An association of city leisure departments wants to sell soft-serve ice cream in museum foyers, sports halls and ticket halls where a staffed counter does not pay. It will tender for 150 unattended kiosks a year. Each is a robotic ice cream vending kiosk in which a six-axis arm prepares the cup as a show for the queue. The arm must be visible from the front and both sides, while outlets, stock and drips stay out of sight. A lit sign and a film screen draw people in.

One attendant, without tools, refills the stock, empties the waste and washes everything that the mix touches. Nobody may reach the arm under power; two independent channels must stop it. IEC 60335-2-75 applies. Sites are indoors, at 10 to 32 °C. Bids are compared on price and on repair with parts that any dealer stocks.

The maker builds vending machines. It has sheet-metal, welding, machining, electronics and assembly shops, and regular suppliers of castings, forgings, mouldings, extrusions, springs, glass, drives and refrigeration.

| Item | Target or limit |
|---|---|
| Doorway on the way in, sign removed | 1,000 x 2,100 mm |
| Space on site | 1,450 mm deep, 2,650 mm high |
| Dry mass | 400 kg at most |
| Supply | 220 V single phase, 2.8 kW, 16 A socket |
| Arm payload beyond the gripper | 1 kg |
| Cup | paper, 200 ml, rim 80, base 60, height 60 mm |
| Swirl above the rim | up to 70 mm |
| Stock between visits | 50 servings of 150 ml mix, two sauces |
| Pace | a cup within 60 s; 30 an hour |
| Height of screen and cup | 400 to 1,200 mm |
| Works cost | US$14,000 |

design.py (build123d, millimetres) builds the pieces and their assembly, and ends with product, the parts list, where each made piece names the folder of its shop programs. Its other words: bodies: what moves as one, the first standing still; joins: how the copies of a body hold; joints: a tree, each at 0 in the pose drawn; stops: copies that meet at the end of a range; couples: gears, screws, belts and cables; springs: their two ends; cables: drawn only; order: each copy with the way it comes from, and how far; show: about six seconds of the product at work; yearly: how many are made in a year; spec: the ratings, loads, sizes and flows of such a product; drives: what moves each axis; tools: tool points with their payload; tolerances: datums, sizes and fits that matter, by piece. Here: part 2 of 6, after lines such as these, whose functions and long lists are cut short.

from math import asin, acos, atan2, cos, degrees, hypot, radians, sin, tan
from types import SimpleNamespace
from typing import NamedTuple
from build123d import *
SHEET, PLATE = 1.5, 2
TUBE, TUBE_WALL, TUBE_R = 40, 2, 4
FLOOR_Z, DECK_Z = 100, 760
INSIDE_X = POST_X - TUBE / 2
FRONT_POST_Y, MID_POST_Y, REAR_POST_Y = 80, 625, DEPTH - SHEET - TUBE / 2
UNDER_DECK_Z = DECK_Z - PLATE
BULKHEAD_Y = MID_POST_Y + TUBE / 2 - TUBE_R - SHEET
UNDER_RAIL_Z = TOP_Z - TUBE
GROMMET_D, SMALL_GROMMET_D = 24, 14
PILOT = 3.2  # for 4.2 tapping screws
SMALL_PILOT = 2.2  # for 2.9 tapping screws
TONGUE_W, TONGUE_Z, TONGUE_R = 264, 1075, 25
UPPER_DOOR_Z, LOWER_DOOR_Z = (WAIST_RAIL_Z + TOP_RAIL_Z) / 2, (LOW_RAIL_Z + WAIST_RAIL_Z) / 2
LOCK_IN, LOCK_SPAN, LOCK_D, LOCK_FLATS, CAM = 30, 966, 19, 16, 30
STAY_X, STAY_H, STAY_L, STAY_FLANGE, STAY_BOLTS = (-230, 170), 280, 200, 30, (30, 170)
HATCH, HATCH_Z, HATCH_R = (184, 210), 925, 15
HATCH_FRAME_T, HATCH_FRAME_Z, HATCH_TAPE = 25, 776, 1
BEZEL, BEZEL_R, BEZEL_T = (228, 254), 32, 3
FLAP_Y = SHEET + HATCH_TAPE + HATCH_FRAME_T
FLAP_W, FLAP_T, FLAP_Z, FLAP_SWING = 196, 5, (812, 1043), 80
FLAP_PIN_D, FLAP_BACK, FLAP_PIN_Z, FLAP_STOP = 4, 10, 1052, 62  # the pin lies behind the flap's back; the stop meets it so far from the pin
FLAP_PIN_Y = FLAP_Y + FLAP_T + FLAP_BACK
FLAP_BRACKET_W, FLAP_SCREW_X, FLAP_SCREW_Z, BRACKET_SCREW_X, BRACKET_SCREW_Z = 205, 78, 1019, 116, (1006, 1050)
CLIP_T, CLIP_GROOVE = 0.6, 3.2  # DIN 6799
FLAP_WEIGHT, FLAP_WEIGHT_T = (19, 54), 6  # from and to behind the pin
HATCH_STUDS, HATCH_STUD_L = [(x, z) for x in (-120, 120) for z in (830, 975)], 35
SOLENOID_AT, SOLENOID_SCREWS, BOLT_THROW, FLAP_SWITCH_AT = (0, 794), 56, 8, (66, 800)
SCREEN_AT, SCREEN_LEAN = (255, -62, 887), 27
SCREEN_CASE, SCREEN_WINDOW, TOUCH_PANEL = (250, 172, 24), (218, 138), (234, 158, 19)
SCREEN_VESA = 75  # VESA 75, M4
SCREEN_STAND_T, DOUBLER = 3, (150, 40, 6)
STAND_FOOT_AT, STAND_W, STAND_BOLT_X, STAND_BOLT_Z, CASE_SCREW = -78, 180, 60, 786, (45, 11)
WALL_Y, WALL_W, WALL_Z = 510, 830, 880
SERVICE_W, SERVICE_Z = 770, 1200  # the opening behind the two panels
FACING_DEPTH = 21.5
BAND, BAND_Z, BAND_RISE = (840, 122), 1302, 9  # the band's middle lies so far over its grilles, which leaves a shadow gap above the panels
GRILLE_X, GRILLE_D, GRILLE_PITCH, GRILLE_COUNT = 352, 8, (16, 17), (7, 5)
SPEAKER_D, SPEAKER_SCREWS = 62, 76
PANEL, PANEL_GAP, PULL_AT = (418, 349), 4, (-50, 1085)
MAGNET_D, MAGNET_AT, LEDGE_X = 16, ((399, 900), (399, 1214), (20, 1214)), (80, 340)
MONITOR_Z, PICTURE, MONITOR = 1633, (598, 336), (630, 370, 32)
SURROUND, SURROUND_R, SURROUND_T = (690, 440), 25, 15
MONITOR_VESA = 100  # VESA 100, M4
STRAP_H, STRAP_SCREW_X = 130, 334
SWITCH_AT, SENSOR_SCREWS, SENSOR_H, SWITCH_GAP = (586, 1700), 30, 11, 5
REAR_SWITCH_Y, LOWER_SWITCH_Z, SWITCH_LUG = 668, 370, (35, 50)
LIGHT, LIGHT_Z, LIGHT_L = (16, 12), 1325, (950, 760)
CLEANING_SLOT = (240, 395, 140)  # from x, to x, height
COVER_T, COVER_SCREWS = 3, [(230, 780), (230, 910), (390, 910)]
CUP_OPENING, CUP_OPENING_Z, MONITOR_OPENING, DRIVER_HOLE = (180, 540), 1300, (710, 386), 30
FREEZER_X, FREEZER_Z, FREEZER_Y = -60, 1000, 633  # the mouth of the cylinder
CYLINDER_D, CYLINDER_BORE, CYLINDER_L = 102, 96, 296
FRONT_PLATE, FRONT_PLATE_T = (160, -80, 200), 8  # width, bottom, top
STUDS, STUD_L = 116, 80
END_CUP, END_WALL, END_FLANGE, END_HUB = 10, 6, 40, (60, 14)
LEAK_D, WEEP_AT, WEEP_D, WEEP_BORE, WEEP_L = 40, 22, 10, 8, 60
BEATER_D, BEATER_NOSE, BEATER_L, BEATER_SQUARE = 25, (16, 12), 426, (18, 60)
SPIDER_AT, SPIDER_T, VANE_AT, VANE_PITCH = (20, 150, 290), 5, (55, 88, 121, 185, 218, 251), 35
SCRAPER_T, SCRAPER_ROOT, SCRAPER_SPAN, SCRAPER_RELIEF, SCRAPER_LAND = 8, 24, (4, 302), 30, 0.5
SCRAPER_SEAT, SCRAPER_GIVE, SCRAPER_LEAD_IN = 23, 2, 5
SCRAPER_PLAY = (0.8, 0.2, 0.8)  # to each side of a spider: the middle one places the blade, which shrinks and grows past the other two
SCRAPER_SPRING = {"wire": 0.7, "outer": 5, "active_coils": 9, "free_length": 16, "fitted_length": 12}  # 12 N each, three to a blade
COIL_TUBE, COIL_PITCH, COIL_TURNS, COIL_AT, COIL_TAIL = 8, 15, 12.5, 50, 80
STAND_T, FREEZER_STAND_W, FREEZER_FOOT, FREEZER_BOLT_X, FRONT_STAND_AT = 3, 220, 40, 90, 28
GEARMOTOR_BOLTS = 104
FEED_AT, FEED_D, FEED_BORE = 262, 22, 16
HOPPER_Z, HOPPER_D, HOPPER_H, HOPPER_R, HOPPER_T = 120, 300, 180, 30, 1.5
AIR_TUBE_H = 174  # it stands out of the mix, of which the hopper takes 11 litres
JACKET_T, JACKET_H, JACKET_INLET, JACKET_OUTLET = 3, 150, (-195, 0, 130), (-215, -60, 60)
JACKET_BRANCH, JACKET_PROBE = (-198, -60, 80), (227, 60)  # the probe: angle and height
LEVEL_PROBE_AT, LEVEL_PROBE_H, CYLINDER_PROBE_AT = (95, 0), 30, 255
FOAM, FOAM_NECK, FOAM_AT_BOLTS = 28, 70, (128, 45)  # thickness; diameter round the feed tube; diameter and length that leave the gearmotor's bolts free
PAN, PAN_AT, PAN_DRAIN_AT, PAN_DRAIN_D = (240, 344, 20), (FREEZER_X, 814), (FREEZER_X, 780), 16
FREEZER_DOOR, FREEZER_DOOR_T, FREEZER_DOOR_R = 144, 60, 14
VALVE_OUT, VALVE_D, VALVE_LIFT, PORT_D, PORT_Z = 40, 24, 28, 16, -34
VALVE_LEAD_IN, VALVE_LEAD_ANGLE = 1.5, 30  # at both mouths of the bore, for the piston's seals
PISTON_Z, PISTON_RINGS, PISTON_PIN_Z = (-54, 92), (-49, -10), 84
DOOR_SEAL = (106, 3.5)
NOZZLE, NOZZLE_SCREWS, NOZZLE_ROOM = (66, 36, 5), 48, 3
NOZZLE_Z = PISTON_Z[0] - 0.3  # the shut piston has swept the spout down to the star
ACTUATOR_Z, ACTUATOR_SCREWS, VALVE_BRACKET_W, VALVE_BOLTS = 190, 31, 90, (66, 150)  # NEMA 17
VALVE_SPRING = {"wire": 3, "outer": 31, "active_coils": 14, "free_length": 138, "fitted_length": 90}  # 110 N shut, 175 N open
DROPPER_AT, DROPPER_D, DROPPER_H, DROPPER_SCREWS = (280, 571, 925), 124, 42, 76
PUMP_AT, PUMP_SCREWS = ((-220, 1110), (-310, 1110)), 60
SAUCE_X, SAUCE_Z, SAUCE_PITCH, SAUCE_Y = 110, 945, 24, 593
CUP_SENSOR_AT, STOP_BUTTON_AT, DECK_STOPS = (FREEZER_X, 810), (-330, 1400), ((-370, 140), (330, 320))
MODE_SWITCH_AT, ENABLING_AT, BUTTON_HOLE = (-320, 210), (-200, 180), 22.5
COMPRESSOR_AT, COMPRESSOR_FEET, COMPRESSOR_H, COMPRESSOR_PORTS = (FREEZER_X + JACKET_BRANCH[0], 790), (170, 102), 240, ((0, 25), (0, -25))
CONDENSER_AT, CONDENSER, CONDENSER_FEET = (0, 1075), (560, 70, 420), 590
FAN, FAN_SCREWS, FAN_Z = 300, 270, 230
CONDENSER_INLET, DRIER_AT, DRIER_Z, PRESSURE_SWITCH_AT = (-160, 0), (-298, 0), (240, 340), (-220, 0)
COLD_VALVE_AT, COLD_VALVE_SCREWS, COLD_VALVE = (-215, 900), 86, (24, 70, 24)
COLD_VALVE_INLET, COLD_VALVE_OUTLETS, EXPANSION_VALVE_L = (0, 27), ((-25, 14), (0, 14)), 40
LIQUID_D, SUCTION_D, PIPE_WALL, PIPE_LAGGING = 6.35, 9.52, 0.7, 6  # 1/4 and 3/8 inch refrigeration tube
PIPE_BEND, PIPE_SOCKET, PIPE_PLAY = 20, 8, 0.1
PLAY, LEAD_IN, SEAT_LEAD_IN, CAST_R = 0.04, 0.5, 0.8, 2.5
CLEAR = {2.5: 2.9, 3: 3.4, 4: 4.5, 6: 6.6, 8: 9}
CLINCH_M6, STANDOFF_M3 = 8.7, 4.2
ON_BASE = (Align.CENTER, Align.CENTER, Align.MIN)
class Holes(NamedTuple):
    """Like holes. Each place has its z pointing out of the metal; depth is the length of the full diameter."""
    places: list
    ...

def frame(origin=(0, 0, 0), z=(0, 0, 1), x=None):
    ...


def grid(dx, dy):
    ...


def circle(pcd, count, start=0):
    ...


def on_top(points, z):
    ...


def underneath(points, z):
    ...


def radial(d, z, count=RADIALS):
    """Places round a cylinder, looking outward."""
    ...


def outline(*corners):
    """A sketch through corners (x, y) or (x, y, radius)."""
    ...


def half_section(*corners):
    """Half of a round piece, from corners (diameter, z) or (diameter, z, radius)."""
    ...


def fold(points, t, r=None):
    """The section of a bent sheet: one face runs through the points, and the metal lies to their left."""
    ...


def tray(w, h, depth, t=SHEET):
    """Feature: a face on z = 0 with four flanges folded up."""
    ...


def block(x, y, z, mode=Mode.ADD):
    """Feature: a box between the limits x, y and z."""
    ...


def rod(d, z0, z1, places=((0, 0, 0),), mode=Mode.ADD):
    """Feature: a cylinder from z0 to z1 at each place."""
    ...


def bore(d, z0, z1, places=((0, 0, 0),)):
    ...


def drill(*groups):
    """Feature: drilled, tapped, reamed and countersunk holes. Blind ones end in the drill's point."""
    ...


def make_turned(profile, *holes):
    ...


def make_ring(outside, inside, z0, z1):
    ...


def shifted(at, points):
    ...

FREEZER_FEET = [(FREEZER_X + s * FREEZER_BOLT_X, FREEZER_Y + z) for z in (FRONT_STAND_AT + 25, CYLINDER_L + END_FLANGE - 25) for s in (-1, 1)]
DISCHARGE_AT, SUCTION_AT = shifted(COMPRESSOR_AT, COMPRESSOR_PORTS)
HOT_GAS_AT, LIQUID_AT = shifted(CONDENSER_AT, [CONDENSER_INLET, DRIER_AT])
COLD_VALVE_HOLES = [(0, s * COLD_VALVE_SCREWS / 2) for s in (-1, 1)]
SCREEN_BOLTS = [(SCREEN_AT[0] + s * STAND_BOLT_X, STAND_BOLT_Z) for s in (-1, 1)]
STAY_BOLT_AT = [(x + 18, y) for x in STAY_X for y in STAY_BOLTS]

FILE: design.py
def make_sign_stay():
    """A gusset on x = 0 with a foot on the roof and a flange behind the sign."""
    bend = 2 * PLATE
    with BuildPart() as piece:
        extrude(Plane.YZ * outline((bend, bend), (STAY_L, bend), (STAY_L, 25), (25, STAY_H), (bend, STAY_H)), PLATE)
        extrude(Plane.XZ.offset(-bend) * fold([(0, 20), (0, 0), (STAY_FLANGE, 0)], PLATE), bend - STAY_L)
        extrude(Plane.XY.offset(bend) * fold([(0, 20), (0, 0), (STAY_FLANGE, 0)], PLATE), STAY_H - bend)
        bore(CLEAR[6], 0, PLATE, [(x - STAY_X[0], y) for x, y in STAY_BOLT_AT[:2]])
    return piece.part


def make_light_bar(length, w=LIGHT[0], h=LIGHT[1]):
    with BuildPart() as piece:
        extrude(Plane.YZ * outline((-w / 2, 0), (w / 2, 0), (w / 2, h, h / 2), (-w / 2, h, h / 2)), length / 2, both=True)
    return piece.part


# ================================================================ hatch
FLAP_BRACKET_SCREWS = [(s * BRACKET_SCREW_X, z) for s in (-1, 1) for z in BRACKET_SCREW_Z]
SOLENOID_SCREW_AT, FLAP_SWITCH_SCREWS = shifted(SOLENOID_AT, circle(SOLENOID_SCREWS, 2)), shifted(FLAP_SWITCH_AT, circle(SENSOR_SCREWS, 2))
HATCH_FRAME_HOLES = (Holes(underneath(FLAP_BRACKET_SCREWS + SOLENOID_SCREW_AT, 0), 4, 10, tap=True), Holes(underneath(FLAP_SWITCH_SCREWS, 0), 3, 9, tap=True),
                     Holes(underneath(HATCH_STUDS, 0), 5, HATCH_FRAME_T, through=True))


def make_hatch_frame(drilled=True):
    x = TONGUE_W / 2
    with BuildPart() as piece:
        with BuildSketch():
            add(outline((-x, HATCH_FRAME_Z, 5), (x, HATCH_FRAME_Z, 5), (x, TONGUE_Z, TONGUE_R), (-x, TONGUE_Z, TONGUE_R)))
            with Locations((0, HATCH_Z)):
                RectangleRounded(*HATCH, HATCH_R, mode=Mode.SUBTRACT)
        extrude(amount=HATCH_FRAME_T)
        if drilled:
            drill(*HATCH_FRAME_HOLES)
    return piece.part


def make_hatch_bezel(thickness=BEZEL_T):
    with BuildPart() as piece:
        with BuildSketch():
            RectangleRounded(*BEZEL, BEZEL_R)
            RectangleRounded(*HATCH, HATCH_R, mode=Mode.SUBTRACT)
        extrude(amount=thickness)
    return piece.part


def make_hatch_tape():
    return make_hatch_bezel(HATCH_TAPE)


FLAP_SCREWS = [(s * FLAP_SCREW_X, FLAP_SCREW_Z) for s in (-1, 1)]
FLAP_CARRIER_X = FLAP_BRACKET_W / 2 - PLATE - 0.5


def make_flap():
    x, (z0, z1) = FLAP_W / 2, FLAP_Z
    with BuildPart() as piece:
        extrude(outline((-x, z0, 15), (x, z0, 15), (x, z1, 3), (-x, z1, 3)), FLAP_T)
        bore(5, 0, FLAP_T, FLAP_SCREWS)
    return piece.part


def make_flap_carrier():
    """A channel on the back of the flap, whose ears reach back to the weight; the origin lies on the pin."""
    x, y, end = FLAP_CARRIER_X, -FLAP_BACK, FLAP_WEIGHT[1]
    with BuildPart() as piece:
        extrude(Pos(0, 0, 6) * fold([(-x, end), (-x, y), (x, y), (x, end)], PLATE), -48)
        extrude(Plane.YZ * outline((6, -42), (end, -42), (end, -6)), x, both=True, mode=Mode.SUBTRACT)
        bore(FLAP_PIN_D + 0.25, -x, x, [Rot(0, 90, 0)])
        bore(CLEAR[4], 0, PLATE, [frame((sx, y, sz - FLAP_PIN_Z), (0, 1, 0)) for sx, sz in FLAP_SCREWS])
    return piece.part


def make_flap_weight():
    """Behind the pin, it outweighs the flap in front of it and presses the flap shut."""
    with BuildPart() as piece:
        block((PLATE - FLAP_CARRIER_X, FLAP_CARRIER_X - PLATE), FLAP_WEIGHT, (-FLAP_WEIGHT_T / 2, FLAP_WEIGHT_T / 2))
    return piece.part


def make_flap_bracket():
    """A bridge on the hatch frame. Its sides carry the pin, on which the origin lies, and its lower edge stops the open flap."""
    x, foot, y = FLAP_BRACKET_W / 2 - PLATE, BRACKET_SCREW_X + 11, FLAP_Y - FLAP_PIN_Y
    low, top = BRACKET_SCREW_Z[0] - FLAP_PIN_Z - 10, BRACKET_SCREW_Z[1] - FLAP_PIN_Z + 10
    stop = (Rot(FLAP_SWING, 0, 0) * Pos(0, -FLAP_BACK, -FLAP_STOP)).position
    with BuildPart() as piece:
        extrude(Pos(0, 0, low) * fold([(-foot, y), (-x, y), (-x, stop.Y), (x, stop.Y), (x, y), (foot, y)], PLATE), top - low)
        extrude(Plane.YZ * outline((y + 8, low), (stop.Y + PLATE, low), (stop.Y + PLATE, stop.Z), (stop.Y - 16, stop.Z)), foot, both=True, mode=Mode.SUBTRACT)
        bore(FLAP_PIN_D + 0.2, -foot, foot, [Rot(0, 90, 0)])
        bore(5, 0, PLATE, [frame((sx, y, sz - FLAP_PIN_Z), (0, 1, 0)) for sx, sz in FLAP_BRACKET_SCREWS])
    return piece.part


CLIP_AT = FLAP_BRACKET_W / 2 + 0.3
FLAP_PIN_END = [(FLAP_PIN_D, CLIP_AT), (CLIP_GROOVE, CLIP_AT), (CLIP_GROOVE, CLIP_AT + CLIP_T + 0.05), (FLAP_PIN_D, CLIP_AT + CLIP_T + 0.05), (FLAP_PIN_D, CLIP_AT + 2.4), (FLAP_PIN_D - 0.8, CLIP_AT + 2.8), (0, CLIP_AT + 2.8)]
FLAP_PIN = [(d, -z) for d, z in FLAP_PIN_END[::-1]] + FLAP_PIN_END


def make_flap_pin():
    return make_turned(FLAP_PIN)


def make_e_clip():
    with BuildPart() as piece:
        rod(7, 0, CLIP_T)
        bore(CLIP_GROOVE, 0, CLIP_T)
        block((0, 4), (-1.35, 1.35), (0, CLIP_T), Mode.SUBTRACT)
    return piece.part


FLAP_LOCK, BOLT_AXIS = frame((SOLENOID_AT[0], FLAP_Y, SOLENOID_AT[1]), (0, 1, 0), (0, 0, 1)), frame((0, 0, 10), (1, 0, 0))


def make_flap_lock():
    with BuildPart() as piece:
        block((-12, 12), (-34, 34), (0, SHEET))
        block((-14, 12), (-20, 20), (0, 22))
        bore(8.1, -12, 12, [BOLT_AXIS])
        bore(CLEAR[4], 0, SHEET, [(0, s * SOLENOID_SCREWS / 2) for s in (-1, 1)])
    return piece.part


def make_flap_bolt():
    """Thrown, it stands behind the middle of the flap's lower edge."""
    return make_turned([(0, -11.9), (8, -11.9), (8, 15), (6, 16), (0, 16)])


# ================================================================ order screen: the face on z = 0, y up its slope
SCREEN = frame(SCREEN_AT, (0, cos(radians(SCREEN_LEAN)), -sin(radians(SCREEN_LEAN))), (-1, 0, 0))
STAND_Z = SHEET + TOUCH_PANEL[2]
CASE_SCREWS = [frame((s * SCREEN_CASE[0] / 2, y, CASE_SCREW[1]), (s, 0, 0)) for s in (-1, 1) for y in (-CASE_SCREW[0], CASE_SCREW[0])]
STAND_BOLTS = [SCREEN.inverse() * frame((x, -SCREEN_STAND_T, z), (0, -1, 0)) for x, z in SCREEN_BOLTS]


def make_screen_case():
    with BuildPart() as piece:
        tray(*SCREEN_CASE)
        with BuildSketch():
            RectangleRounded(*SCREEN_WINDOW, 2)
        extrude(amount=SHEET, mode=Mode.SUBTRACT)
        bore(CLEAR[3], -SHEET, 0, CASE_SCREWS)
    return piece.part


def make_touch_panel():
    with BuildPart() as piece:
        block((-TOUCH_PANEL[0] / 2, TOUCH_PANEL[0] / 2), (-TOUCH_PANEL[1] / 2, TOUCH_PANEL[1] / 2), (SHEET, STAND_Z))
        with BuildSketch():
            RectangleRounded(SCREEN_WINDOW[0] - 1, SCREEN_WINDOW[1] - 1, 2)
        extrude(amount=STAND_Z)
        bore(4, STAND_Z - 8, STAND_Z, grid(SCREEN_VESA, SCREEN_VESA))
    return piece.part


STAND_LIP_HOLES = Holes([at * Pos(0, 0, -SHEET) for at in CASE_SCREWS], 3, SCREEN_STAND_T, tap=True, through=True)


def make_screen_stand(drilled=True):
    """A plate behind the panel with two lips for the case, and a foot that runs back to the cabinet and down it."""
    t, lean, x = SCREEN_STAND_T, radians(SCREEN_LEAN), SCREEN_CASE[0] / 2 - SHEET
    back, reach = STAND_Z + t, -(SCREEN_AT[1] + STAND_FOOT_AT * sin(lean) + STAND_Z * cos(lean)) - t
    knee = (STAND_FOOT_AT + reach * sin(lean), STAND_Z + reach * cos(lean))
    toe = (knee[0] - 34 * cos(lean), knee[1] + 34 * sin(lean))
    with BuildPart() as piece:
        extrude(Plane.YZ * fold([toe, knee, (STAND_FOOT_AT, STAND_Z), (0, STAND_Z)], t), STAND_W / 2, both=True)
        extrude(Plane.XZ.offset(-78) * fold([(x, 5), (x, back), (-x, back), (-x, 5)], t), 78 + 62)
        bore(CLEAR[4], STAND_Z, back, grid(SCREEN_VESA, SCREEN_VESA))
        bore(20, STAND_Z, back)
        bore(7.5, -t, 0, STAND_BOLTS)
        bore(SMALL_GROMMET_D, -t, 0, [SCREEN.inverse() * frame((SCREEN_AT[0], -t, STAND_BOLT_Z), (0, -1, 0))])
        bore(24, -4, 4, [frame((0, knee[0] - 26 * sin(lean), knee[1] - 26 * cos(lean)), (0, cos(lean), -sin(lean)))])
        if drilled:
            drill(STAND_LIP_HOLES)
    return piece.part


# ================================================================ inner wall
STRAP_SCREWS = shifted((0, MONITOR_Z), grid(2 * STRAP_SCREW_X, MONITOR_VESA))
SPEAKER_SCREW_AT = [(s * GRILLE_X, BAND_Z + k * SPEAKER_SCREWS / 2) for s in (-1, 1) for k in (-1, 1)]
SWITCHES = [frame((s * WALL_W / 2, *SWITCH_AT), (s, 0, 0), (0, s, 0)) for s in (-1, 1)]
REAR_SWITCHES = [frame((s * WALL_W / 2, REAR_SWITCH_Y, SWITCH_AT[1]), (s, 0, 0), (0, 1, 0)) for s in (-1, 1)]
LOWER_SWITCHES = [frame((s * WALL_W / 2, MID_POST_Y + way * (REAR_SWITCH_Y - MID_POST_Y), LOWER_SWITCH_Z), (s, 0, 0), (0, way, 0)) for way in (-1, 1) for s in (-1, 1)]
SENSOR_HOLES = [(0, s * SENSOR_SCREWS / 2) for s in (-1, 1)]


def make_inner_wall():
    x, rear = WALL_W / 2, MID_POST_Y - TUBE / 2
    with BuildPart() as piece:
        extrude(Pos(0, 0, WALL_Z) * fold([(-x, rear), (-x, WALL_Y), (x, WALL_Y), (x, rear)], SHEET), UNDER_RAIL_Z - WALL_Z)
        with BuildSketch(Plane.XZ.offset(-WALL_Y)):
            with Locations((0, WALL_Z)):
                RectangleRounded(SERVICE_W, 2 * (SERVICE_Z - WALL_Z), 10)
            with Locations((0, MONITOR_Z)):
                RectangleRounded(PICTURE[0] + 2, PICTURE[1] + 2, 1)
            for points, d in ((STRAP_SCREWS, 5), (SPEAKER_SCREW_AT, SMALL_PILOT), ([(s * GRILLE_X, BAND_Z) for s in (-1, 1)], SPEAKER_D - 6)):
                with Locations(*points):
                    Circle(d / 2)
        extrude(amount=-SHEET, mode=Mode.SUBTRACT)
        bore(SMALL_PILOT, -SHEET, 0, [at * Pos(*hole) for at in SWITCHES for hole in SENSOR_HOLES])
        bore(8, -SHEET, 0, SWITCHES)
        lock = UPPER_DOOR_Z + LOCK_SPAN / 2
        block((-x, x), (rear - 55, rear), (lock - 16, lock + 16), Mode.SUBTRACT)  # the way to the upper locks
    return piece.part


def make_band():
    with BuildPart() as piece:
        tray(*BAND, FACING_DEPTH)
        with BuildSketch():
            with Locations((-GRILLE_X, -BAND_RISE), (GRILLE_X, -BAND_RISE)), GridLocations(*GRILLE_PITCH, *GRILLE_COUNT):
                Circle(GRILLE_D / 2)
        extrude(amount=SHEET, mode=Mode.SUBTRACT)
    return piece.part


def make_service_panel():
    with BuildPart() as piece:
        tray(*PANEL, FACING_DEPTH)
    return piece.part


def make_magnet():
    with BuildPart() as piece:
        rod(MAGNET_D, 0, FACING_DEPTH - SHEET)
    return piece.part


SURROUND_HOLES = Holes(underneath(grid(2 * STRAP_SCREW_X, MONITOR_VESA), 0), PILOT, 11)


def make_monitor_surround(drilled=True):
    with BuildPart() as piece:
        with BuildSketch():
            RectangleRounded(*SURROUND, SURROUND_R)
            RectangleRounded(PICTURE[0] + 2, PICTURE[1] + 2, 1, mode=Mode.SUBTRACT)
        extrude(amount=SURROUND_T)
        if drilled:
            drill(SURROUND_HOLES)
    return piece.part


def make_monitor():
    """Its rim lies on z = 0, against the back of the wall."""
    with BuildPart() as piece:
        with BuildSketch():
            RectangleRounded(*MONITOR[:2], 5)
        extrude(amount=MONITOR[2])
        with BuildSketch():
            Rectangle(*PICTURE)
        extrude(amount=-SURROUND_T)
        bore(4, MONITOR[2] - 8, MONITOR[2], grid(MONITOR_VESA, MONITOR_VESA))
    return piece.part


def make_monitor_strap():
    x, foot, z = MONITOR[0] / 2 + 2, STRAP_SCREW_X + 14, MONITOR[2]
    with BuildPart() as piece:
        extrude(Plane.XZ * fold([(-foot, 0), (-x, 0), (-x, z), (x, z), (x, 0), (foot, 0)], PLATE), STRAP_H / 2, both=True)
        bore(CLEAR[4], z, z + PLATE, grid(MONITOR_VESA, MONITOR_VESA))
        bore(5, 0, PLATE, grid(2 * STRAP_SCREW_X, MONITOR_VESA))
    return piece.part


def make_speaker():
    with BuildPart() as piece:
        with BuildSketch():
            SlotOverall(SPEAKER_SCREWS + 12, 14, rotation=90)
            Circle(SPEAKER_D / 2 + 2)
        extrude(amount=2)
        revolve(half_section((0, 2), (SPEAKER_D, 2), (34, 14), (40, 14), (40, 26), (0, 26)), Axis.Z)
        revolve(half_section((0, 0), (SPEAKER_D - 8, 0), (16, 9), (0, 7)), Axis.Z, mode=Mode.SUBTRACT)
        bore(3.2, 0, 2, [(0, s * SPEAKER_SCREWS / 2) for s in (-1, 1)])
    return piece.part


def make_sensor():
    with BuildPart() as piece:
        block((-7, 7), (-20, 20), (0, 3))
        block((-7, 7), (-10, 10), (0, SENSOR_H))
        bore(3.2, 0, 3, SENSOR_HOLES)
    return piece.part


def make_switch_magnet(w, h):
    with BuildPart() as piece:
        Box(w, 20, h, align=ON_BASE)
    return piece.part


CUP_SENSOR = Pos(*CUP_SENSOR_AT) * Rot(0, 0, 90)  # it lies across, so that the drip tray lifts out under it
DROPPER_BOLTS = [(DROPPER_AT[0] + s * 50, DROPPER_AT[2] + 60) for s in (-1, 1)]
SAUCE_SCREWS = [(SAUCE_X + s * 20, SAUCE_Z + 25) for s in (-1, 1)]
PUMP_SCREW_AT = [(x, z + s * PUMP_SCREWS / 2) for x, z in PUMP_AT for s in (-1, 1)]
BULKHEAD_GROMMETS = ((-265, 1230), (165, 1230))  # sauce hoses; leads of the wall and the dispensers


def make_bulkhead():
    w, bottom, top = FRONT_PLATE
    with BuildPart() as piece:
        with BuildSketch():
            x0, x1, h = CLEANING_SLOT
            add(outline((-INSIDE_X, UNDER_DECK_Z), (INSIDE_X, UNDER_DECK_Z), (INSIDE_X, UNDER_RAIL_Z), (-INSIDE_X, UNDER_RAIL_Z)))
            add(outline((x0, DECK_Z + 8, 4), (x1, DECK_Z + 8, 4), (x1, DECK_Z + h, 4), (x0, DECK_Z + h, 4)), mode=Mode.SUBTRACT)
            with Locations((FREEZER_X, FREEZER_Z + (bottom + top) / 2)):  # the freezer's front plate closes this
                RectangleRounded(w + 6, top - bottom + 6, 10, mode=Mode.SUBTRACT)
            with Locations((DROPPER_AT[0], CUP_OPENING_Z)):  # cups are loaded, and the right speaker's screws reached, through this
                RectangleRounded(*CUP_OPENING, 20, mode=Mode.SUBTRACT)
            with Locations((0, MONITOR_Z)):  # the monitor goes in and is screwed on through this
                RectangleRounded(*MONITOR_OPENING, 20, mode=Mode.SUBTRACT)
            for points, d in ((DROPPER_BOLTS, CLINCH_M6), (SAUCE_SCREWS + PUMP_SCREW_AT + COVER_SCREWS, PILOT), ([CUP_SENSOR * Pos(*hole) for hole in SENSOR_HOLES], SMALL_PILOT), ([CUP_SENSOR_AT], 8),
                              (PUMP_AT, 32), ([STOP_BUTTON_AT], BUTTON_HOLE), (BULKHEAD_GROMMETS, GROMMET_D), (SPEAKER_SCREW_AT[:2], DRIVER_HOLE)):
                with Locations(*points):
                    Circle(d / 2, mode=Mode.SUBTRACT)
        extrude(amount=SHEET)
    return piece.part


def make_slot_cover():
    """The dark plate that shuts the cleaning slot from behind."""
    x0, x1, h = CLEANING_SLOT
    with BuildPart() as piece:
        extrude(outline((x0 - 20, DECK_Z + 1, 4), (x1 + 8, DECK_Z + 1, 4), (x1 + 8, DECK_Z + h + 20, 4), (x0 - 20, DECK_Z + h + 20, 4)), COVER_T)
        bore(4.8, 0, COVER_T, COVER_SCREWS)
    return piece.part


# ================================================================ freezer: z runs back from the cylinder's mouth, y is up
FREEZER = frame((FREEZER_X, FREEZER_Y, FREEZER_Z), (0, 1, 0), (-1, 0, 0))
VALVE_BOLT_AT = [(s * VALVE_BOLTS[0] / 2, VALVE_BOLTS[1]) for s in (-1, 1)]
FRONT_PLATE_HOLES = (Holes(on_top(grid(STUDS, STUDS), FRONT_PLATE_T), 8, FRONT_PLATE_T, tap=True, through=True),
                     Holes(on_top(VALVE_BOLT_AT, FRONT_PLATE_T), 6, FRONT_PLATE_T, tap=True, through=True))
FEED_SEAT = CYLINDER_D / 2 - 1.4  # the spot face on which the feed tube stands
FEED_HOLE = Holes([frame((0, FEED_SEAT, FEED_AT), (0, 1, 0))], FEED_BORE, 5, through=True)
REAR_FACE = CYLINDER_L + END_FLANGE


def make_front_plate(drilled=True):
    w, bottom, top = FRONT_PLATE
    with BuildPart() as piece:
        extrude(outline((-w / 2, bottom, 8), (w / 2, bottom, 8), (w / 2, top, 8), (-w / 2, top, 8)), FRONT_PLATE_T)
        bore(CYLINDER_D + 0.3, 0, FRONT_PLATE_T)
        if drilled:
            drill(*FRONT_PLATE_HOLES)
    return piece.part


def make_cylinder():
    with BuildPart() as piece:
        rod(CYLINDER_D, 0, CYLINDER_L)
        bore(CYLINDER_BORE, 0, CYLINDER_L)
        bore(FEED_D + 1, 0, 2, FEED_HOLE.places)
        drill(FEED_HOLE)
    return piece.part


# The end is a cup that is butt welded to the cylinder. Behind its wall, what passes the seal falls into a chamber and out by the weep tube
END_L = END_FLANGE + END_HUB[1]
CYLINDER_END = [(CYLINDER_BORE, 0), (CYLINDER_D, 0), (CYLINDER_D, END_FLANGE), (END_HUB[0], END_FLANGE), (END_HUB[0], END_L - 0.5), (END_HUB[0] - 1, END_L), (LEAK_D, END_L),
                (LEAK_D, END_CUP + END_WALL), (BEATER_D + 2, END_CUP + END_WALL), (BEATER_D + 2, END_CUP + 1), (BEATER_D + 4, END_CUP), (CYLINDER_BORE - 6, END_CUP), (CYLINDER_BORE, END_CUP - 3)]
WEEP, WEEP_SEAT = frame((0, -CYLINDER_D / 2, WEEP_AT), (0, -1, 0)), 5
WEEP_HOLE = Holes([WEEP], WEEP_BORE, (CYLINDER_D - LEAK_D) / 2 + 1, through=True)


def make_cylinder_end():
    with BuildPart() as piece:
        revolve(half_section(*CYLINDER_END), Axis.Z)
        bore(WEEP_D + 0.2, -WEEP_SEAT, 0, [WEEP])
        drill(WEEP_HOLE)
    return piece.part


def make_weep_tube():
    return make_ring(WEEP_D, WEEP_BORE, 0, WEEP_L)


SEAL_SQUEEZE = 1.5


def make_shaft_seal():
    """A bell that grips the shaft behind the last spider, runs on the cylinder's end, and comes out with the beater."""
    z0, z1 = SPIDER_AT[-1] + SPIDER_T, CYLINDER_L + END_CUP + SEAL_SQUEEZE
    return make_turned([(BEATER_D - 0.4, z0), (38, z0), (44, z1 - 4), (44, z1), (33, z1), (BEATER_D - 0.4, z0 + 6)])


def make_freezer_stand():
    """An upright on z = 0 with a foot and a top flange toward +z."""
    x, low = FREEZER_STAND_W / 2, DECK_Z + SHEET - FREEZER_Z
    with BuildPart() as piece:
        extrude(Plane.YZ * fold([(low, FREEZER_FOOT), (low, 0), (HOPPER_Z, 0), (HOPPER_Z, FREEZER_FOOT)], STAND_T), x, both=True)
        bore(CYLINDER_D + 0.3, 0, STAND_T)
        bore(CLEAR[8], 0, STAND_T, grid(GEARMOTOR_BOLTS, GEARMOTOR_BOLTS))
        bore(7.5, 0, STAND_T, [frame((s * FREEZER_BOLT_X, low, 25), (0, 1, 0)) for s in (-1, 1)])
        with BuildSketch(Pos(0, -150)):
            RectangleRounded(130, 100, 15)
        extrude(amount=STAND_T, mode=Mode.SUBTRACT)
    return piece.part


def make_condensate_pan():
    """Its corners are welded shut, and the stands' feet are welded to it all round their screws"""
    with BuildPart() as piece:
        tray(*PAN)
        for points, d in ((FREEZER_FEET, 7.5), ([PAN_DRAIN_AT], PAN_DRAIN_D + 0.5)):
            bore(d, 0, SHEET, [(x - PAN_AT[0], y - PAN_AT[1]) for x, y in points])
    return piece.part


def make_pan_drain():
    return make_turned([(9, 1), (22, 1), (26, 0), (PAN_DRAIN_D, 0), (PAN_DRAIN_D, -12), (12, -12), (12, -28), (9, -28)])


COIL_R, COIL_L = (CYLINDER_D + COIL_TUBE) / 2 + 0.05, COIL_PITCH * COIL_TURNS
COIL_ENDS = [frame(at, (1, 0, 0)) for at in ((0, COIL_R, 0), (0, -COIL_R, COIL_L))]


def make_evaporator_coil():
    with BuildSketch() as section:
        Circle(COIL_TUBE / 2)
        Circle(COIL_TUBE / 2 - 1, mode=Mode.SUBTRACT)
    turns = Rot(0, 0, 90) * Helix(COIL_PITCH, COIL_L, COIL_R)
    with BuildPart() as piece:
        sweep(COIL_ENDS[0] * section.sketch, turns, is_frenet=True)
        extrude(piece.faces().filter_by(GeomType.PLANE), COIL_TAIL, dir=(1, 0, 0))
    return piece.part


FEED_L = HOPPER_Z - FEED_SEAT


def make_feed_tube():
    return make_ring(FEED_D, FEED_BORE, 0, FEED_L)


AIR_TUBE = [(10, -20), (FEED_BORE - 1.2, -20), (FEED_BORE - 0.2, -19), (FEED_BORE - 0.2, 0), (20, 0), (20, AIR_TUBE_H), (10, AIR_TUBE_H)]
AIR_TUBE_HOLE = Holes([frame((10, 0, 8), (1, 0, 0))], 4, 6, through=True)


def make_air_tube():
    return make_turned(AIR_TUBE, AIR_TUBE_HOLE)


def make_pan(d, h, r, t, hole=0):
    """A spun pan, open toward +z."""
    return make_turned([(hole, 0), (d + 2 * t, 0, r + t), (d + 2 * t, h), (d, h), (d, t, r), (hole, t)])


LEVEL_PROBE_HOLE = Holes(underneath([LEVEL_PROBE_AT], 0), 8.2, HOPPER_T, through=True)


def make_hopper():
    with BuildPart() as piece:
        add(make_pan(HOPPER_D, HOPPER_H, HOPPER_R, HOPPER_T, FEED_BORE))
        drill(LEVEL_PROBE_HOLE)
    return piece.part


JACKET_D, JACKET_R, JACKET_HEM = HOPPER_D + 2 * (HOPPER_T + JACKET_T), HOPPER_R + HOPPER_T + JACKET_T, 272
JACKET_STUBS = ((frame(JACKET_INLET, (-1, 0, 0)), COIL_TUBE), (frame(JACKET_OUTLET, (-1, 0, 0)), 14))


def make_hopper_jacket():
    """It reaches part of the way round the corner to the hopper's floor. Its outlet is a tee, which also takes the coil's return."""
    with BuildPart() as piece:
        revolve(half_section((0, -JACKET_T), (JACKET_D, -JACKET_T, JACKET_R), (JACKET_D, JACKET_H), (0, JACKET_H)), Axis.Z)
        for at, d in JACKET_STUBS:
            rod(d, -90, 0, [at])
        rod(12, JACKET_OUTLET[2] - JACKET_BRANCH[2], 0, [JACKET_BRANCH])
        bore(SUCTION_D + PIPE_PLAY, -PIPE_SOCKET, 0, [JACKET_STUBS[1][0], Pos(JACKET_BRANCH)])
        revolve(half_section((0, 0), (JACKET_D - 2 * JACKET_T, 0, JACKET_R - JACKET_T), (JACKET_D - 2 * JACKET_T, JACKET_H), (0, JACKET_H)), Axis.Z, mode=Mode.SUBTRACT)
        bore(JACKET_HEM, -JACKET_T, JACKET_H)
    return piece.part


def make_level_probe():
    return make_turned([(0, -12), (8, -12), (8, 0), (16, 0), (10, 6), (4, 6), (4, LEVEL_PROBE_H, 1.5), (0, LEVEL_PROBE_H)])


CYLINDER_PROBE = frame((-CYLINDER_D / 2 - 5, 0, CYLINDER_PROBE_AT), (-1, 0, 0))


def make_cylinder_probe():
    with BuildPart() as piece:
        block((-CYLINDER_D / 2 - 5, 0), (-5, 5), (CYLINDER_PROBE_AT - 10, CYLINDER_PROBE_AT + 10))
        bore(CYLINDER_D, 0, CYLINDER_L)
    return piece.part


FREEZER_STANDS = [Pos(0, 0, FRONT_STAND_AT), Pos(0, 0, REAR_FACE) * Rot(0, 180, 0)]
JACKET_LEAD = Rot(0, 0, JACKET_PROBE[0]) * frame((JACKET_D / 2, 0, JACKET_PROBE[1]), (1, 0, 0))


def make_insulation_shell():
    """One body of foam round cylinder, feed tube and hopper."""
    hopper, (thin, free) = frame((0, HOPPER_Z, FEED_AT), (0, 1, 0), (-1, 0, 0)), FOAM_AT_BOLTS
    with BuildPart() as piece:
        rod(CYLINDER_D + 2 * FOAM + 2, FRONT_PLATE_T, REAR_FACE - free)
        rod(thin, FRONT_PLATE_T, REAR_FACE - STAND_T)
        rod(FOAM_NECK, -HOPPER_Z, 0, [hopper])
        rod(HOPPER_D + 2 * FOAM, -FOAM, JACKET_H, [hopper])
        bore(CYLINDER_D, 0, REAR_FACE)
        bore(2 * COIL_R + COIL_TUBE + 0.4, COIL_AT - 5, COIL_AT + COIL_L + 5)
        bore(COIL_TUBE + 1, 0, COIL_TAIL, [Pos(0, 0, COIL_AT) * at for at in COIL_ENDS])
        bore(FEED_D, -HOPPER_Z, 0, [hopper])
        bore(WEEP_D, -WEEP_SEAT, WEEP_L, [Pos(0, 0, CYLINDER_L) * WEEP])
        add(hopper * make_turned([(0, 0), (JACKET_HEM, 0), (JACKET_D, HOPPER_R / 3), (JACKET_D, JACKET_H), (0, JACKET_H)]), mode=Mode.SUBTRACT)
        for at, d in JACKET_STUBS:
            bore(d, -90, 0, [hopper * at])
        bore(24, -FOAM, 0, [hopper * Pos(LEVEL_PROBE_AT)])
        bore(4, -1, 2 * FOAM, [CYLINDER_PROBE, hopper * JACKET_LEAD])
        add([make_cylinder_probe(), *[at * make_freezer_stand() for at in FREEZER_STANDS]], mode=Mode.SUBTRACT)
    return piece.part


LID_D, LID_H, LID_R, LID_T, LID_PAD_T = HOPPER_D + 8, 22, 2, 1, 20


def make_hopper_lid():
    return make_pan(LID_D, LID_H, LID_R, LID_T)


def make_lid_pad():
    with BuildPart() as piece:
        rod(HOPPER_D, 0, LID_PAD_T)
    return piece.part


BEATER_SHAFT = [(0, -BEATER_NOSE[1]), (BEATER_NOSE[0] - 2, -BEATER_NOSE[1]), (BEATER_NOSE[0], 1 - BEATER_NOSE[1]), (BEATER_NOSE[0], 0.5), (BEATER_D - 0.03, 0.5),
                (BEATER_D - 0.03, BEATER_L - 1), (BEATER_D - 2.03, BEATER_L), (0, BEATER_L)]


def make_beater_shaft():
    flat, length = BEATER_SQUARE
    with BuildPart() as piece:
        revolve(half_section(*BEATER_SHAFT), Axis.Z)
        with BuildSketch(Plane.XY.offset(BEATER_L - length)):
            Rectangle(40, 40)
            Rectangle(flat - 0.1, flat - 0.1, mode=Mode.SUBTRACT)
        extrude(amount=length, mode=Mode.SUBTRACT)
    return piece.part


SCRAPER_NOTCH = SCRAPER_SEAT + SCRAPER_SPRING["fitted_length"]


def make_beater_spider():
    """Each arm has a slot for a blade, and under it a narrower one for the blade's spring."""
    x = CYLINDER_BORE / 2 - 4
    with BuildPart() as piece:
        with BuildSketch():
            RectangleRounded(2 * x, SCRAPER_T + 14, 3)
            Circle(19)
            Circle(BEATER_D / 2 + 0.1, mode=Mode.SUBTRACT)
            with Locations((-x, 0), (x, 0)):
                Rectangle(2 * (x - SCRAPER_NOTCH + SCRAPER_GIVE), SCRAPER_T + 0.3, mode=Mode.SUBTRACT)
                Rectangle(2 * (x - SCRAPER_SEAT), SCRAPER_SPRING["outer"] + 0.4, mode=Mode.SUBTRACT)
        extrude(amount=SPIDER_T)
    return piece.part


VANE_T = 3


def make_beater_vane():
    """One blade of the auger; x points away from the shaft."""
    with BuildPart() as piece:
        with BuildSketch():
            Circle(CYLINDER_BORE / 2 - 4)
            add(outline((0, -4), (50, -26), (50, 26), (0, 4)), mode=Mode.INTERSECT)
            with Locations((BEATER_D / 2 - 22, 0)):
                Circle(22.05, mode=Mode.SUBTRACT)
        extrude(amount=VANE_T / 2, both=True)
    return piece.part


SCRAPER_TIP = CYLINDER_BORE / 2 - 0.2  # the leading corner, half a blade off the middle, lies on the wall
SCRAPER_HEEL = SCRAPER_TIP - (SCRAPER_T - SCRAPER_LAND) * tan(radians(SCRAPER_RELIEF))


def make_scraper(bevelled=True):
    """A blade in the spiders' slots that three springs press on the wall; x points away from the shaft, y runs along it, and the edge leads toward -z."""
    z = SCRAPER_T / 2
    with BuildPart() as piece:
        block((SCRAPER_ROOT, SCRAPER_TIP), SCRAPER_SPAN, (-z, z))
        chamfer(piece.edges().sort_by_distance((SCRAPER_TIP, SCRAPER_SPAN[1], 0))[0], SCRAPER_LEAD_IN)
        if bevelled:
            extrude(Plane.XZ * outline((SCRAPER_TIP, SCRAPER_LAND - z), (SCRAPER_TIP, z), (SCRAPER_HEEL, z)), -SCRAPER_SPAN[1], mode=Mode.SUBTRACT)
        for y, play in zip(SPIDER_AT, SCRAPER_PLAY):
            block((SCRAPER_ROOT, SCRAPER_NOTCH), (y - play, y + SPIDER_T + play), (-SCRAPER_T, SCRAPER_T), Mode.SUBTRACT)
    return piece.part


SEAL_GROOVE = (DOOR_SEAL[0] + 2 * DOOR_SEAL[1] - 4.8, 4.8, 2.7)  # mean diameter, width, depth
NOZZLE_SCREW_AT = [frame((s * NOZZLE_SCREWS / 2, NOZZLE_Z, -VALVE_OUT), (0, -1, 0)) for s in (-1, 1)]
NOZZLE_HOLES = Holes(NOZZLE_SCREW_AT, 4, 13, tap=True)
NOSE_SEAT = (BEATER_NOSE[0] + 0.3, BEATER_NOSE[1] + 2)

NOZZLE_POCKET = (NOZZLE[0] / 2 + NOZZLE_ROOM, NOZZLE[1] / 2 + NOZZLE_ROOM - VALVE_OUT, 8)  # half width, rear wall, corner radius


def make_freezer_door():
    (mean, w, depth), (x, rear, r) = SEAL_GROOVE, NOZZLE_POCKET
    with BuildPart() as piece:
        with BuildSketch():
            RectangleRounded(FREEZER_DOOR, FREEZER_DOOR, FREEZER_DOOR_R)
            with Locations(*grid(STUDS, STUDS)):
                Circle(CLEAR[8] / 2, mode=Mode.SUBTRACT)
        extrude(amount=-FREEZER_DOOR_T)
        revolve(half_section((mean - w, 0), (mean + w, 0), (mean + w, -depth), (mean - w, -depth)), Axis.Z, mode=Mode.SUBTRACT)
        bore(NOSE_SEAT[0], -NOSE_SEAT[1], 0)
        bore(PORT_D, -VALVE_OUT, 0, [(0, PORT_Z)])  # the lower seal runs over this port, whose edge is rounded by hand
        bore(VALVE_D, -FREEZER_DOOR, FREEZER_DOOR, [frame((0, 0, -VALVE_OUT), (0, 1, 0))])
        extrude(Plane.XZ.offset(-NOZZLE_Z) * outline((-x, -FREEZER_DOOR_T), (x, -FREEZER_DOOR_T), (x, rear, r), (-x, rear, r)), FREEZER_DOOR / 2, mode=Mode.SUBTRACT)
        with Locations(frame((0, FREEZER_DOOR / 2, -VALVE_OUT), (0, -1, 0)), frame((0, NOZZLE_Z, -VALVE_OUT), (0, 1, 0))):
            Cone(VALVE_D / 2 + VALVE_LEAD_IN * tan(radians(VALVE_LEAD_ANGLE)), VALVE_D / 2, VALVE_LEAD_IN, align=ON_BASE, mode=Mode.SUBTRACT)
        drill(NOZZLE_HOLES)
    return piece.part


PISTON_D, PISTON_GROOVE, ROD_D = VALVE_D - 0.2, (19.8, 3.3), 6
PISTON = [(0, PISTON_Z[0]), (PISTON_D - 1.6, PISTON_Z[0]), (PISTON_D, PISTON_Z[0] + 0.8),
          *[(d, z + s * PISTON_GROOVE[1] / 2) for z in PISTON_RINGS for d, s in ((PISTON_D, -1), (PISTON_GROOVE[0], -1), (PISTON_GROOVE[0], 1), (PISTON_D, 1))],
          (PISTON_D, PISTON_Z[1] - 0.8), (PISTON_D - 1.6, PISTON_Z[1]), (0, PISTON_Z[1])]
PISTON_SCREW, PISTON_THREAD = radial(PISTON_D, PISTON_PIN_Z, 2)
PISTON_HOLES = (Holes([Pos(0, 0, PISTON_Z[1])], ROD_D + 0.5, 16), Holes([PISTON_SCREW], 3.2, PISTON_D / 2 - 2, through=True), Holes([PISTON_THREAD], 3, PISTON_D / 2 - 2, tap=True, through=True))


def make_piston():
    return make_turned(PISTON, *PISTON_HOLES)


def make_nozzle():
    with BuildPart() as piece:
        with BuildSketch():
            RectangleRounded(*NOZZLE[:2], 8)
            add(outline(*[corner for pair in zip(circle(22, 6), circle(11, 6, 30)) for corner in pair]), mode=Mode.SUBTRACT)
            with Locations(*circle(NOZZLE_SCREWS, 2)):
                Circle(CLEAR[4] / 2, mode=Mode.SUBTRACT)
        extrude(amount=NOZZLE[2])
    return piece.part


def make_angle_bracket(w, out, up, t):
    """A shelf on z = 0 that reaches toward -y from an upright on y = 0."""
    with BuildPart() as piece:
        extrude(Plane.YZ * fold([(-out, 0), (0, 0), (0, up)], t), w / 2, both=True)
    return piece.part


def make_valve_bracket():
    with BuildPart() as piece:
        extrude(Plane.YZ * fold([(0, VALVE_BOLTS[1] - ACTUATOR_Z - 14), (0, STAND_T), (-VALVE_OUT - 26, STAND_T)], STAND_T), VALVE_BRACKET_W / 2, both=True)
        bore(22.5, 0, STAND_T, [(0, -VALVE_OUT)])
        bore(CLEAR[3], 0, STAND_T, shifted((0, -VALVE_OUT), grid(ACTUATOR_SCREWS, ACTUATOR_SCREWS)))
        bore(CLEAR[6], 0, STAND_T, [frame((x, 0, z - ACTUATOR_Z), (0, -1, 0)) for x, z in VALVE_BOLT_AT])
    return piece.part


def make_valve_actuator():
    with BuildPart() as piece:
        Box(42, 42, 48, align=ON_BASE)
        chamfer(piece.edges().filter_by(Axis.Z), 4)
        rod(22, -32, 0)
        bore(ROD_D + 0.1, -32, VALVE_LIFT + 2)
        bore(3, 0, 6, grid(ACTUATOR_SCREWS, ACTUATOR_SCREWS))
    return piece.part


def make_valve_rod():
    with BuildPart() as piece:
        rod(ROD_D, PISTON_PIN_Z - 6, ACTUATOR_Z + STAND_T + 2)
        bore(3.1, -ROD_D, ROD_D, [frame((0, 0, PISTON_PIN_Z), (1, 0, 0))])
    return piece.part


SPRING_SEAT_Z, SPRING_SEAT_T = ACTUATOR_Z - VALVE_SPRING["fitted_length"], 4
SPRING_PILOT = VALVE_SPRING["outer"] - 2 * VALVE_SPRING["wire"] - 0.6
SPRING_SEAT = [(0, -SPRING_SEAT_T), (32, -SPRING_SEAT_T), (32, 0), (SPRING_PILOT, 0), (SPRING_PILOT, SPRING_SEAT_T - 1), (SPRING_PILOT - 2, SPRING_SEAT_T), (0, SPRING_SEAT_T)]
SPRING_SEAT_HOLE = Holes([Pos(0, 0, SPRING_SEAT_T)], ROD_D, 2 * SPRING_SEAT_T, tap=True, through=True)


def make_spring_seat():
    """It is locked on the actuator's rod, so that the spring stays captive while the piston is washed."""
    return make_turned(SPRING_SEAT, SPRING_SEAT_HOLE)


def make_thumb_screw(d, length):
    """It comes out by hand for washing."""
    return make_turned([(0, -length), (d, -length), (d, 0), (4 * d, 0), (4 * d, d - 0.5), (0, d - 0.5)])


def make_pin(d, length):
    with BuildPart() as piece:
        rod(d, 0, length)
        chamfer(piece.edges().filter_by(GeomType.CIRCLE), d / 12)
    return piece.part


def make_stud():
    return make_turned([(0, 0), (8, 0), (8, 0.6 - STUD_L), (6.8, -STUD_L), (0, -STUD_L)])


def make_hand_nut():
    return make_turned([(8, 0), (16, 0), (16, 10.4), (32, 10.4), (32, 18.4), (8, 18.4)])


GEARMOTOR_FLANGE, GEARMOTOR_L = 10, 116


def make_gearmotor():
    """Worm box with an output flange on z = 0, and its motor to one side under the shaft."""
    motor = [frame((0, -50, 72), (-1, 0, 0))]
    with BuildPart() as piece:
        with BuildSketch():
            RectangleRounded(126, 126, 12)
        extrude(amount=GEARMOTOR_FLANGE)
        rod(90, 0, 28)
        with BuildSketch(Pos(0, -12, 26)):
            RectangleRounded(120, 144, 16)
        extrude(amount=GEARMOTOR_L - 26)
        for d, z0, z1 in ((70, 60, 82), (120, 82, 94), (138, 94, 270), (142, 270, 330)):
            rod(d, z0, z1, motor)
        block((-230, -140), (10, 60), (32, 112))
        bore(END_HUB[0] + PLAY, 0, END_HUB[1] + 1)
        bore(40.1, 0, GEARMOTOR_L)
        bore(44.1, 60, 70)
        bore(8, 0, GEARMOTOR_FLANGE, grid(GEARMOTOR_BOLTS, GEARMOTOR_BOLTS))
    return piece.part


def make_gearmotor_output():
    """Its round mouth carries the rear of the beater, and its square drives it."""
    shoulder = BEATER_L - BEATER_SQUARE[1] - REAR_FACE + 0.5
    with BuildPart() as piece:
        rod(40, END_HUB[1] + 2, GEARMOTOR_L)
        rod(44, 60.1, 69.9)
        bore(BEATER_D + 0.05, 0, shoulder)
        block(*[(-BEATER_SQUARE[0] / 2, BEATER_SQUARE[0] / 2)] * 2, (shoulder, GEARMOTOR_L), Mode.SUBTRACT)
    return piece.part


def make_compressor():
    with BuildPart() as piece:
        with BuildSketch():
            RectangleRounded(COMPRESSOR_FEET[0] + 36, COMPRESSOR_FEET[1] + 36, 16)
        extrude(amount=4)
        with BuildSketch(Plane.XY.offset(4)):
            SlotOverall(200, 150, rotation=90)
        shell = extrude(amount=COMPRESSOR_H - 4)
        fillet(shell.edges().group_by(Axis.Z)[-1], 60)
        block((70, 110), (-35, 35), (90, 160))
        rod(LIQUID_D, COMPRESSOR_H, COMPRESSOR_H + 25)  # the charging valve
        rod(12, COMPRESSOR_H + 25, COMPRESSOR_H + 40)
        for at, d in zip(COMPRESSOR_PORTS, (LIQUID_D, SUCTION_D)):
            bore(d + PIPE_PLAY, COMPRESSOR_H - PIPE_SOCKET, COMPRESSOR_H, [at])
        bore(CLEAR[6] + 1, 0, 4, grid(*COMPRESSOR_FEET))
    return piece.part


def make_condenser():
    w, t, h = CONDENSER
    with BuildPart() as piece:
        block((-w / 2, w / 2), (-t / 2, t / 2), (0, h))
        block((-CONDENSER_FEET / 2 - 12, CONDENSER_FEET / 2 + 12), (-t / 2, t / 2), (0, 2))
        with BuildSketch(Plane.XZ.offset(t / 2 - 12)):  # the passages between the fins
            with Locations((0, h / 2)), GridLocations(20, 0, 27, 1):
                Rectangle(14, h - 30)
        extrude(amount=-t, mode=Mode.SUBTRACT)
        rod(40, *DRIER_Z, [DRIER_AT])
        bore(LIQUID_D + PIPE_PLAY, -PIPE_SOCKET, 0, on_top([CONDENSER_INLET, PRESSURE_SWITCH_AT], h) + on_top([DRIER_AT], DRIER_Z[1]))
        fan = frame((0, -t / 2, FAN_Z), (0, -1, 0), (1, 0, 0))
        bore(FAN - 20, -12, 0, [fan])
        bore(4, -10, 0, [fan * Pos(*at) for at in grid(FAN_SCREWS, FAN_SCREWS)])
        bore(5, 0, 2, grid(CONDENSER_FEET, 40))
    return piece.part


COLD_VALVE_PORTS = [Pos(*COLD_VALVE_INLET, COLD_VALVE[2]), *[frame((-COLD_VALVE[0] / 2, y, z), (-1, 0, 0)) for y, z in COLD_VALVE_OUTLETS]]


def make_cold_valve():
    w, length, h = COLD_VALVE
    with BuildPart() as piece:
        block((-w / 2, w / 2), (-COLD_VALVE_SCREWS / 2 - 7, COLD_VALVE_SCREWS / 2 + 7), (0, 2))
        Box(w, length, h, align=ON_BASE)
        rod(30, h, h + 36)
        bore(4.8, 0, 2, COLD_VALVE_HOLES)
        bore(LIQUID_D + PIPE_PLAY, -PIPE_SOCKET, 0, COLD_VALVE_PORTS)
    return piece.part


def make_expansion_valve():
    """It is pushed over an evaporator's inlet, which ends on the origin, and is fed from -x."""
    with BuildPart() as piece:
        block((PIPE_SOCKET - EXPANSION_VALVE_L, PIPE_SOCKET), (-8, 8), (-8, 8))
        add(Pos(PIPE_SOCKET - EXPANSION_VALVE_L / 2, 0) * make_turned([(0, 8), (12, 8), (12, 16), (32, 19), (32, 23), (0, 27)]))
        bore(COIL_TUBE + PIPE_PLAY, 0, PIPE_SOCKET, [Rot(0, 90, 0)])
        bore(LIQUID_D + PIPE_PLAY, PIPE_SOCKET - EXPANSION_VALVE_L, 2 * PIPE_SOCKET - EXPANSION_VALVE_L, [Rot(0, 90, 0)])
    return piece.part


def make_pressure_switch():
    return make_turned([(0, -PIPE_SOCKET), (LIQUID_D, -PIPE_SOCKET), (LIQUID_D, 25), (24, 28), (24, 55), (0, 55)])


HOPPER = Pos(FREEZER_X, FREEZER_Y + FEED_AT, FREEZER_Z + HOPPER_Z)
COIL_INLET, COIL_OUTLET = [FREEZER * Pos(0, 0, COIL_AT) * at * Pos(0, 0, COIL_TAIL) for at in COIL_ENDS]
EVAPORATOR_INLETS = [COIL_INLET, HOPPER * JACKET_STUBS[0][0]]
TO_COIL, TO_JACKET = [at * Pos(0, 0, EXPANSION_VALVE_L - PIPE_SOCKET) for at in EVAPORATOR_INLETS]
VALVE_IN, VALVE_TO_COIL, VALVE_TO_JACKET = [Pos(*COLD_VALVE_AT, DECK_Z) * at for at in COLD_VALVE_PORTS]
PIPES = {  # the diameter; then for each end its port, and how far the pipe leaves that straight
    "Discharge pipe": (LIQUID_D, (Pos(*DISCHARGE_AT, FLOOR_Z + COMPRESSOR_H), 220), (Pos(*HOT_GAS_AT, FLOOR_Z + CONDENSER[2]), 40)),
    "Liquid pipe": (LIQUID_D, (Pos(*LIQUID_AT, FLOOR_Z + DRIER_Z[1]), 410), (VALVE_IN, 66)),
    "Coil feed pipe": (LIQUID_D, (VALVE_TO_COIL, 38), (TO_COIL, 28)),
    "Jacket feed pipe": (LIQUID_D, (VALVE_TO_JACKET, 32), (TO_JACKET, 36)),
    "Return pipe": (SUCTION_D, (COIL_OUTLET, 135), (HOPPER * JACKET_STUBS[1][0], 45)),
    "Suction pipe": (SUCTION_D, (HOPPER * Pos(JACKET_BRANCH), 40), (Pos(*SUCTION_AT, FLOOR_Z + COMPRESSOR_H), 900))}


def pipe_corners(name):
    _, (start, first), (end, last) = PIPES[name]
    return [(port * Pos(0, 0, z)).position for port, z in ((start, -PIPE_SOCKET), (start, first), (end, last), (end, -PIPE_SOCKET))]


def make_bent_tube(corners, d, wall):
    with BuildPart() as piece:
        with BuildLine() as path:
            FilletPolyline(*corners, radius=PIPE_BEND)
        with BuildSketch(Plane(corners[0], z_dir=corners[1] - corners[0])):
            Circle(d / 2)
            Circle(d / 2 - wall, mode=Mode.SUBTRACT)
        sweep(path=path.line)
    return piece.part


def make_pipe(name):
    return make_bent_tube(pipe_corners(name), PIPES[name][0], PIPE_WALL)


def make_pipe_lagging(name):
    (d, *ends), (_, *bends, _) = PIPES[name], pipe_corners(name)
    start, end = [(port * Pos(0, 0, 2)).position for port, _ in ends]
    return make_bent_tube([start, *bends, end], d + 2 * PIPE_LAGGING, PIPE_LAGGING)


def make_fan_frame():
    with BuildPart() as piece:
        with BuildSketch():
            RectangleRounded(FAN, FAN, 12)
        extrude(amount=2)
        rod(FAN - 16, 0, 64)
        bore(FAN - 20, 0, 60)
        with BuildSketch(Plane.XY.offset(60)):  # the guard
            for d in range(100, FAN - 20, 22):
                Circle((FAN - 20 + 100 - d) / 2)
                Circle((FAN - 20 + 100 - d) / 2 - 8, mode=Mode.SUBTRACT)
            Rectangle(FAN, 8, mode=Mode.SUBTRACT)
            Rectangle(8, FAN, mode=Mode.SUBTRACT)
        extrude(amount=4, mode=Mode.SUBTRACT)
        rod(80, 44, 64)
        rod(10, 10, 44)
        rod(16, 8, 11.9)
        bore(CLEAR[4], 0, 2, grid(FAN_SCREWS, FAN_SCREWS))
    return piece.part


def make_fan_rotor():
    with BuildPart() as piece:
        rod(84, 12, 43.8)
        with Locations((0, 0, 28)), PolarLocations(84, 5):
            Box(94, 56, 2, rotation=(25, 0, 0))
        bore(10.1, 12, 44)
    return piece.part


# ================================================================ dispensers
DROPPER_OUT = BULKHEAD_Y - DROPPER_AT[1]
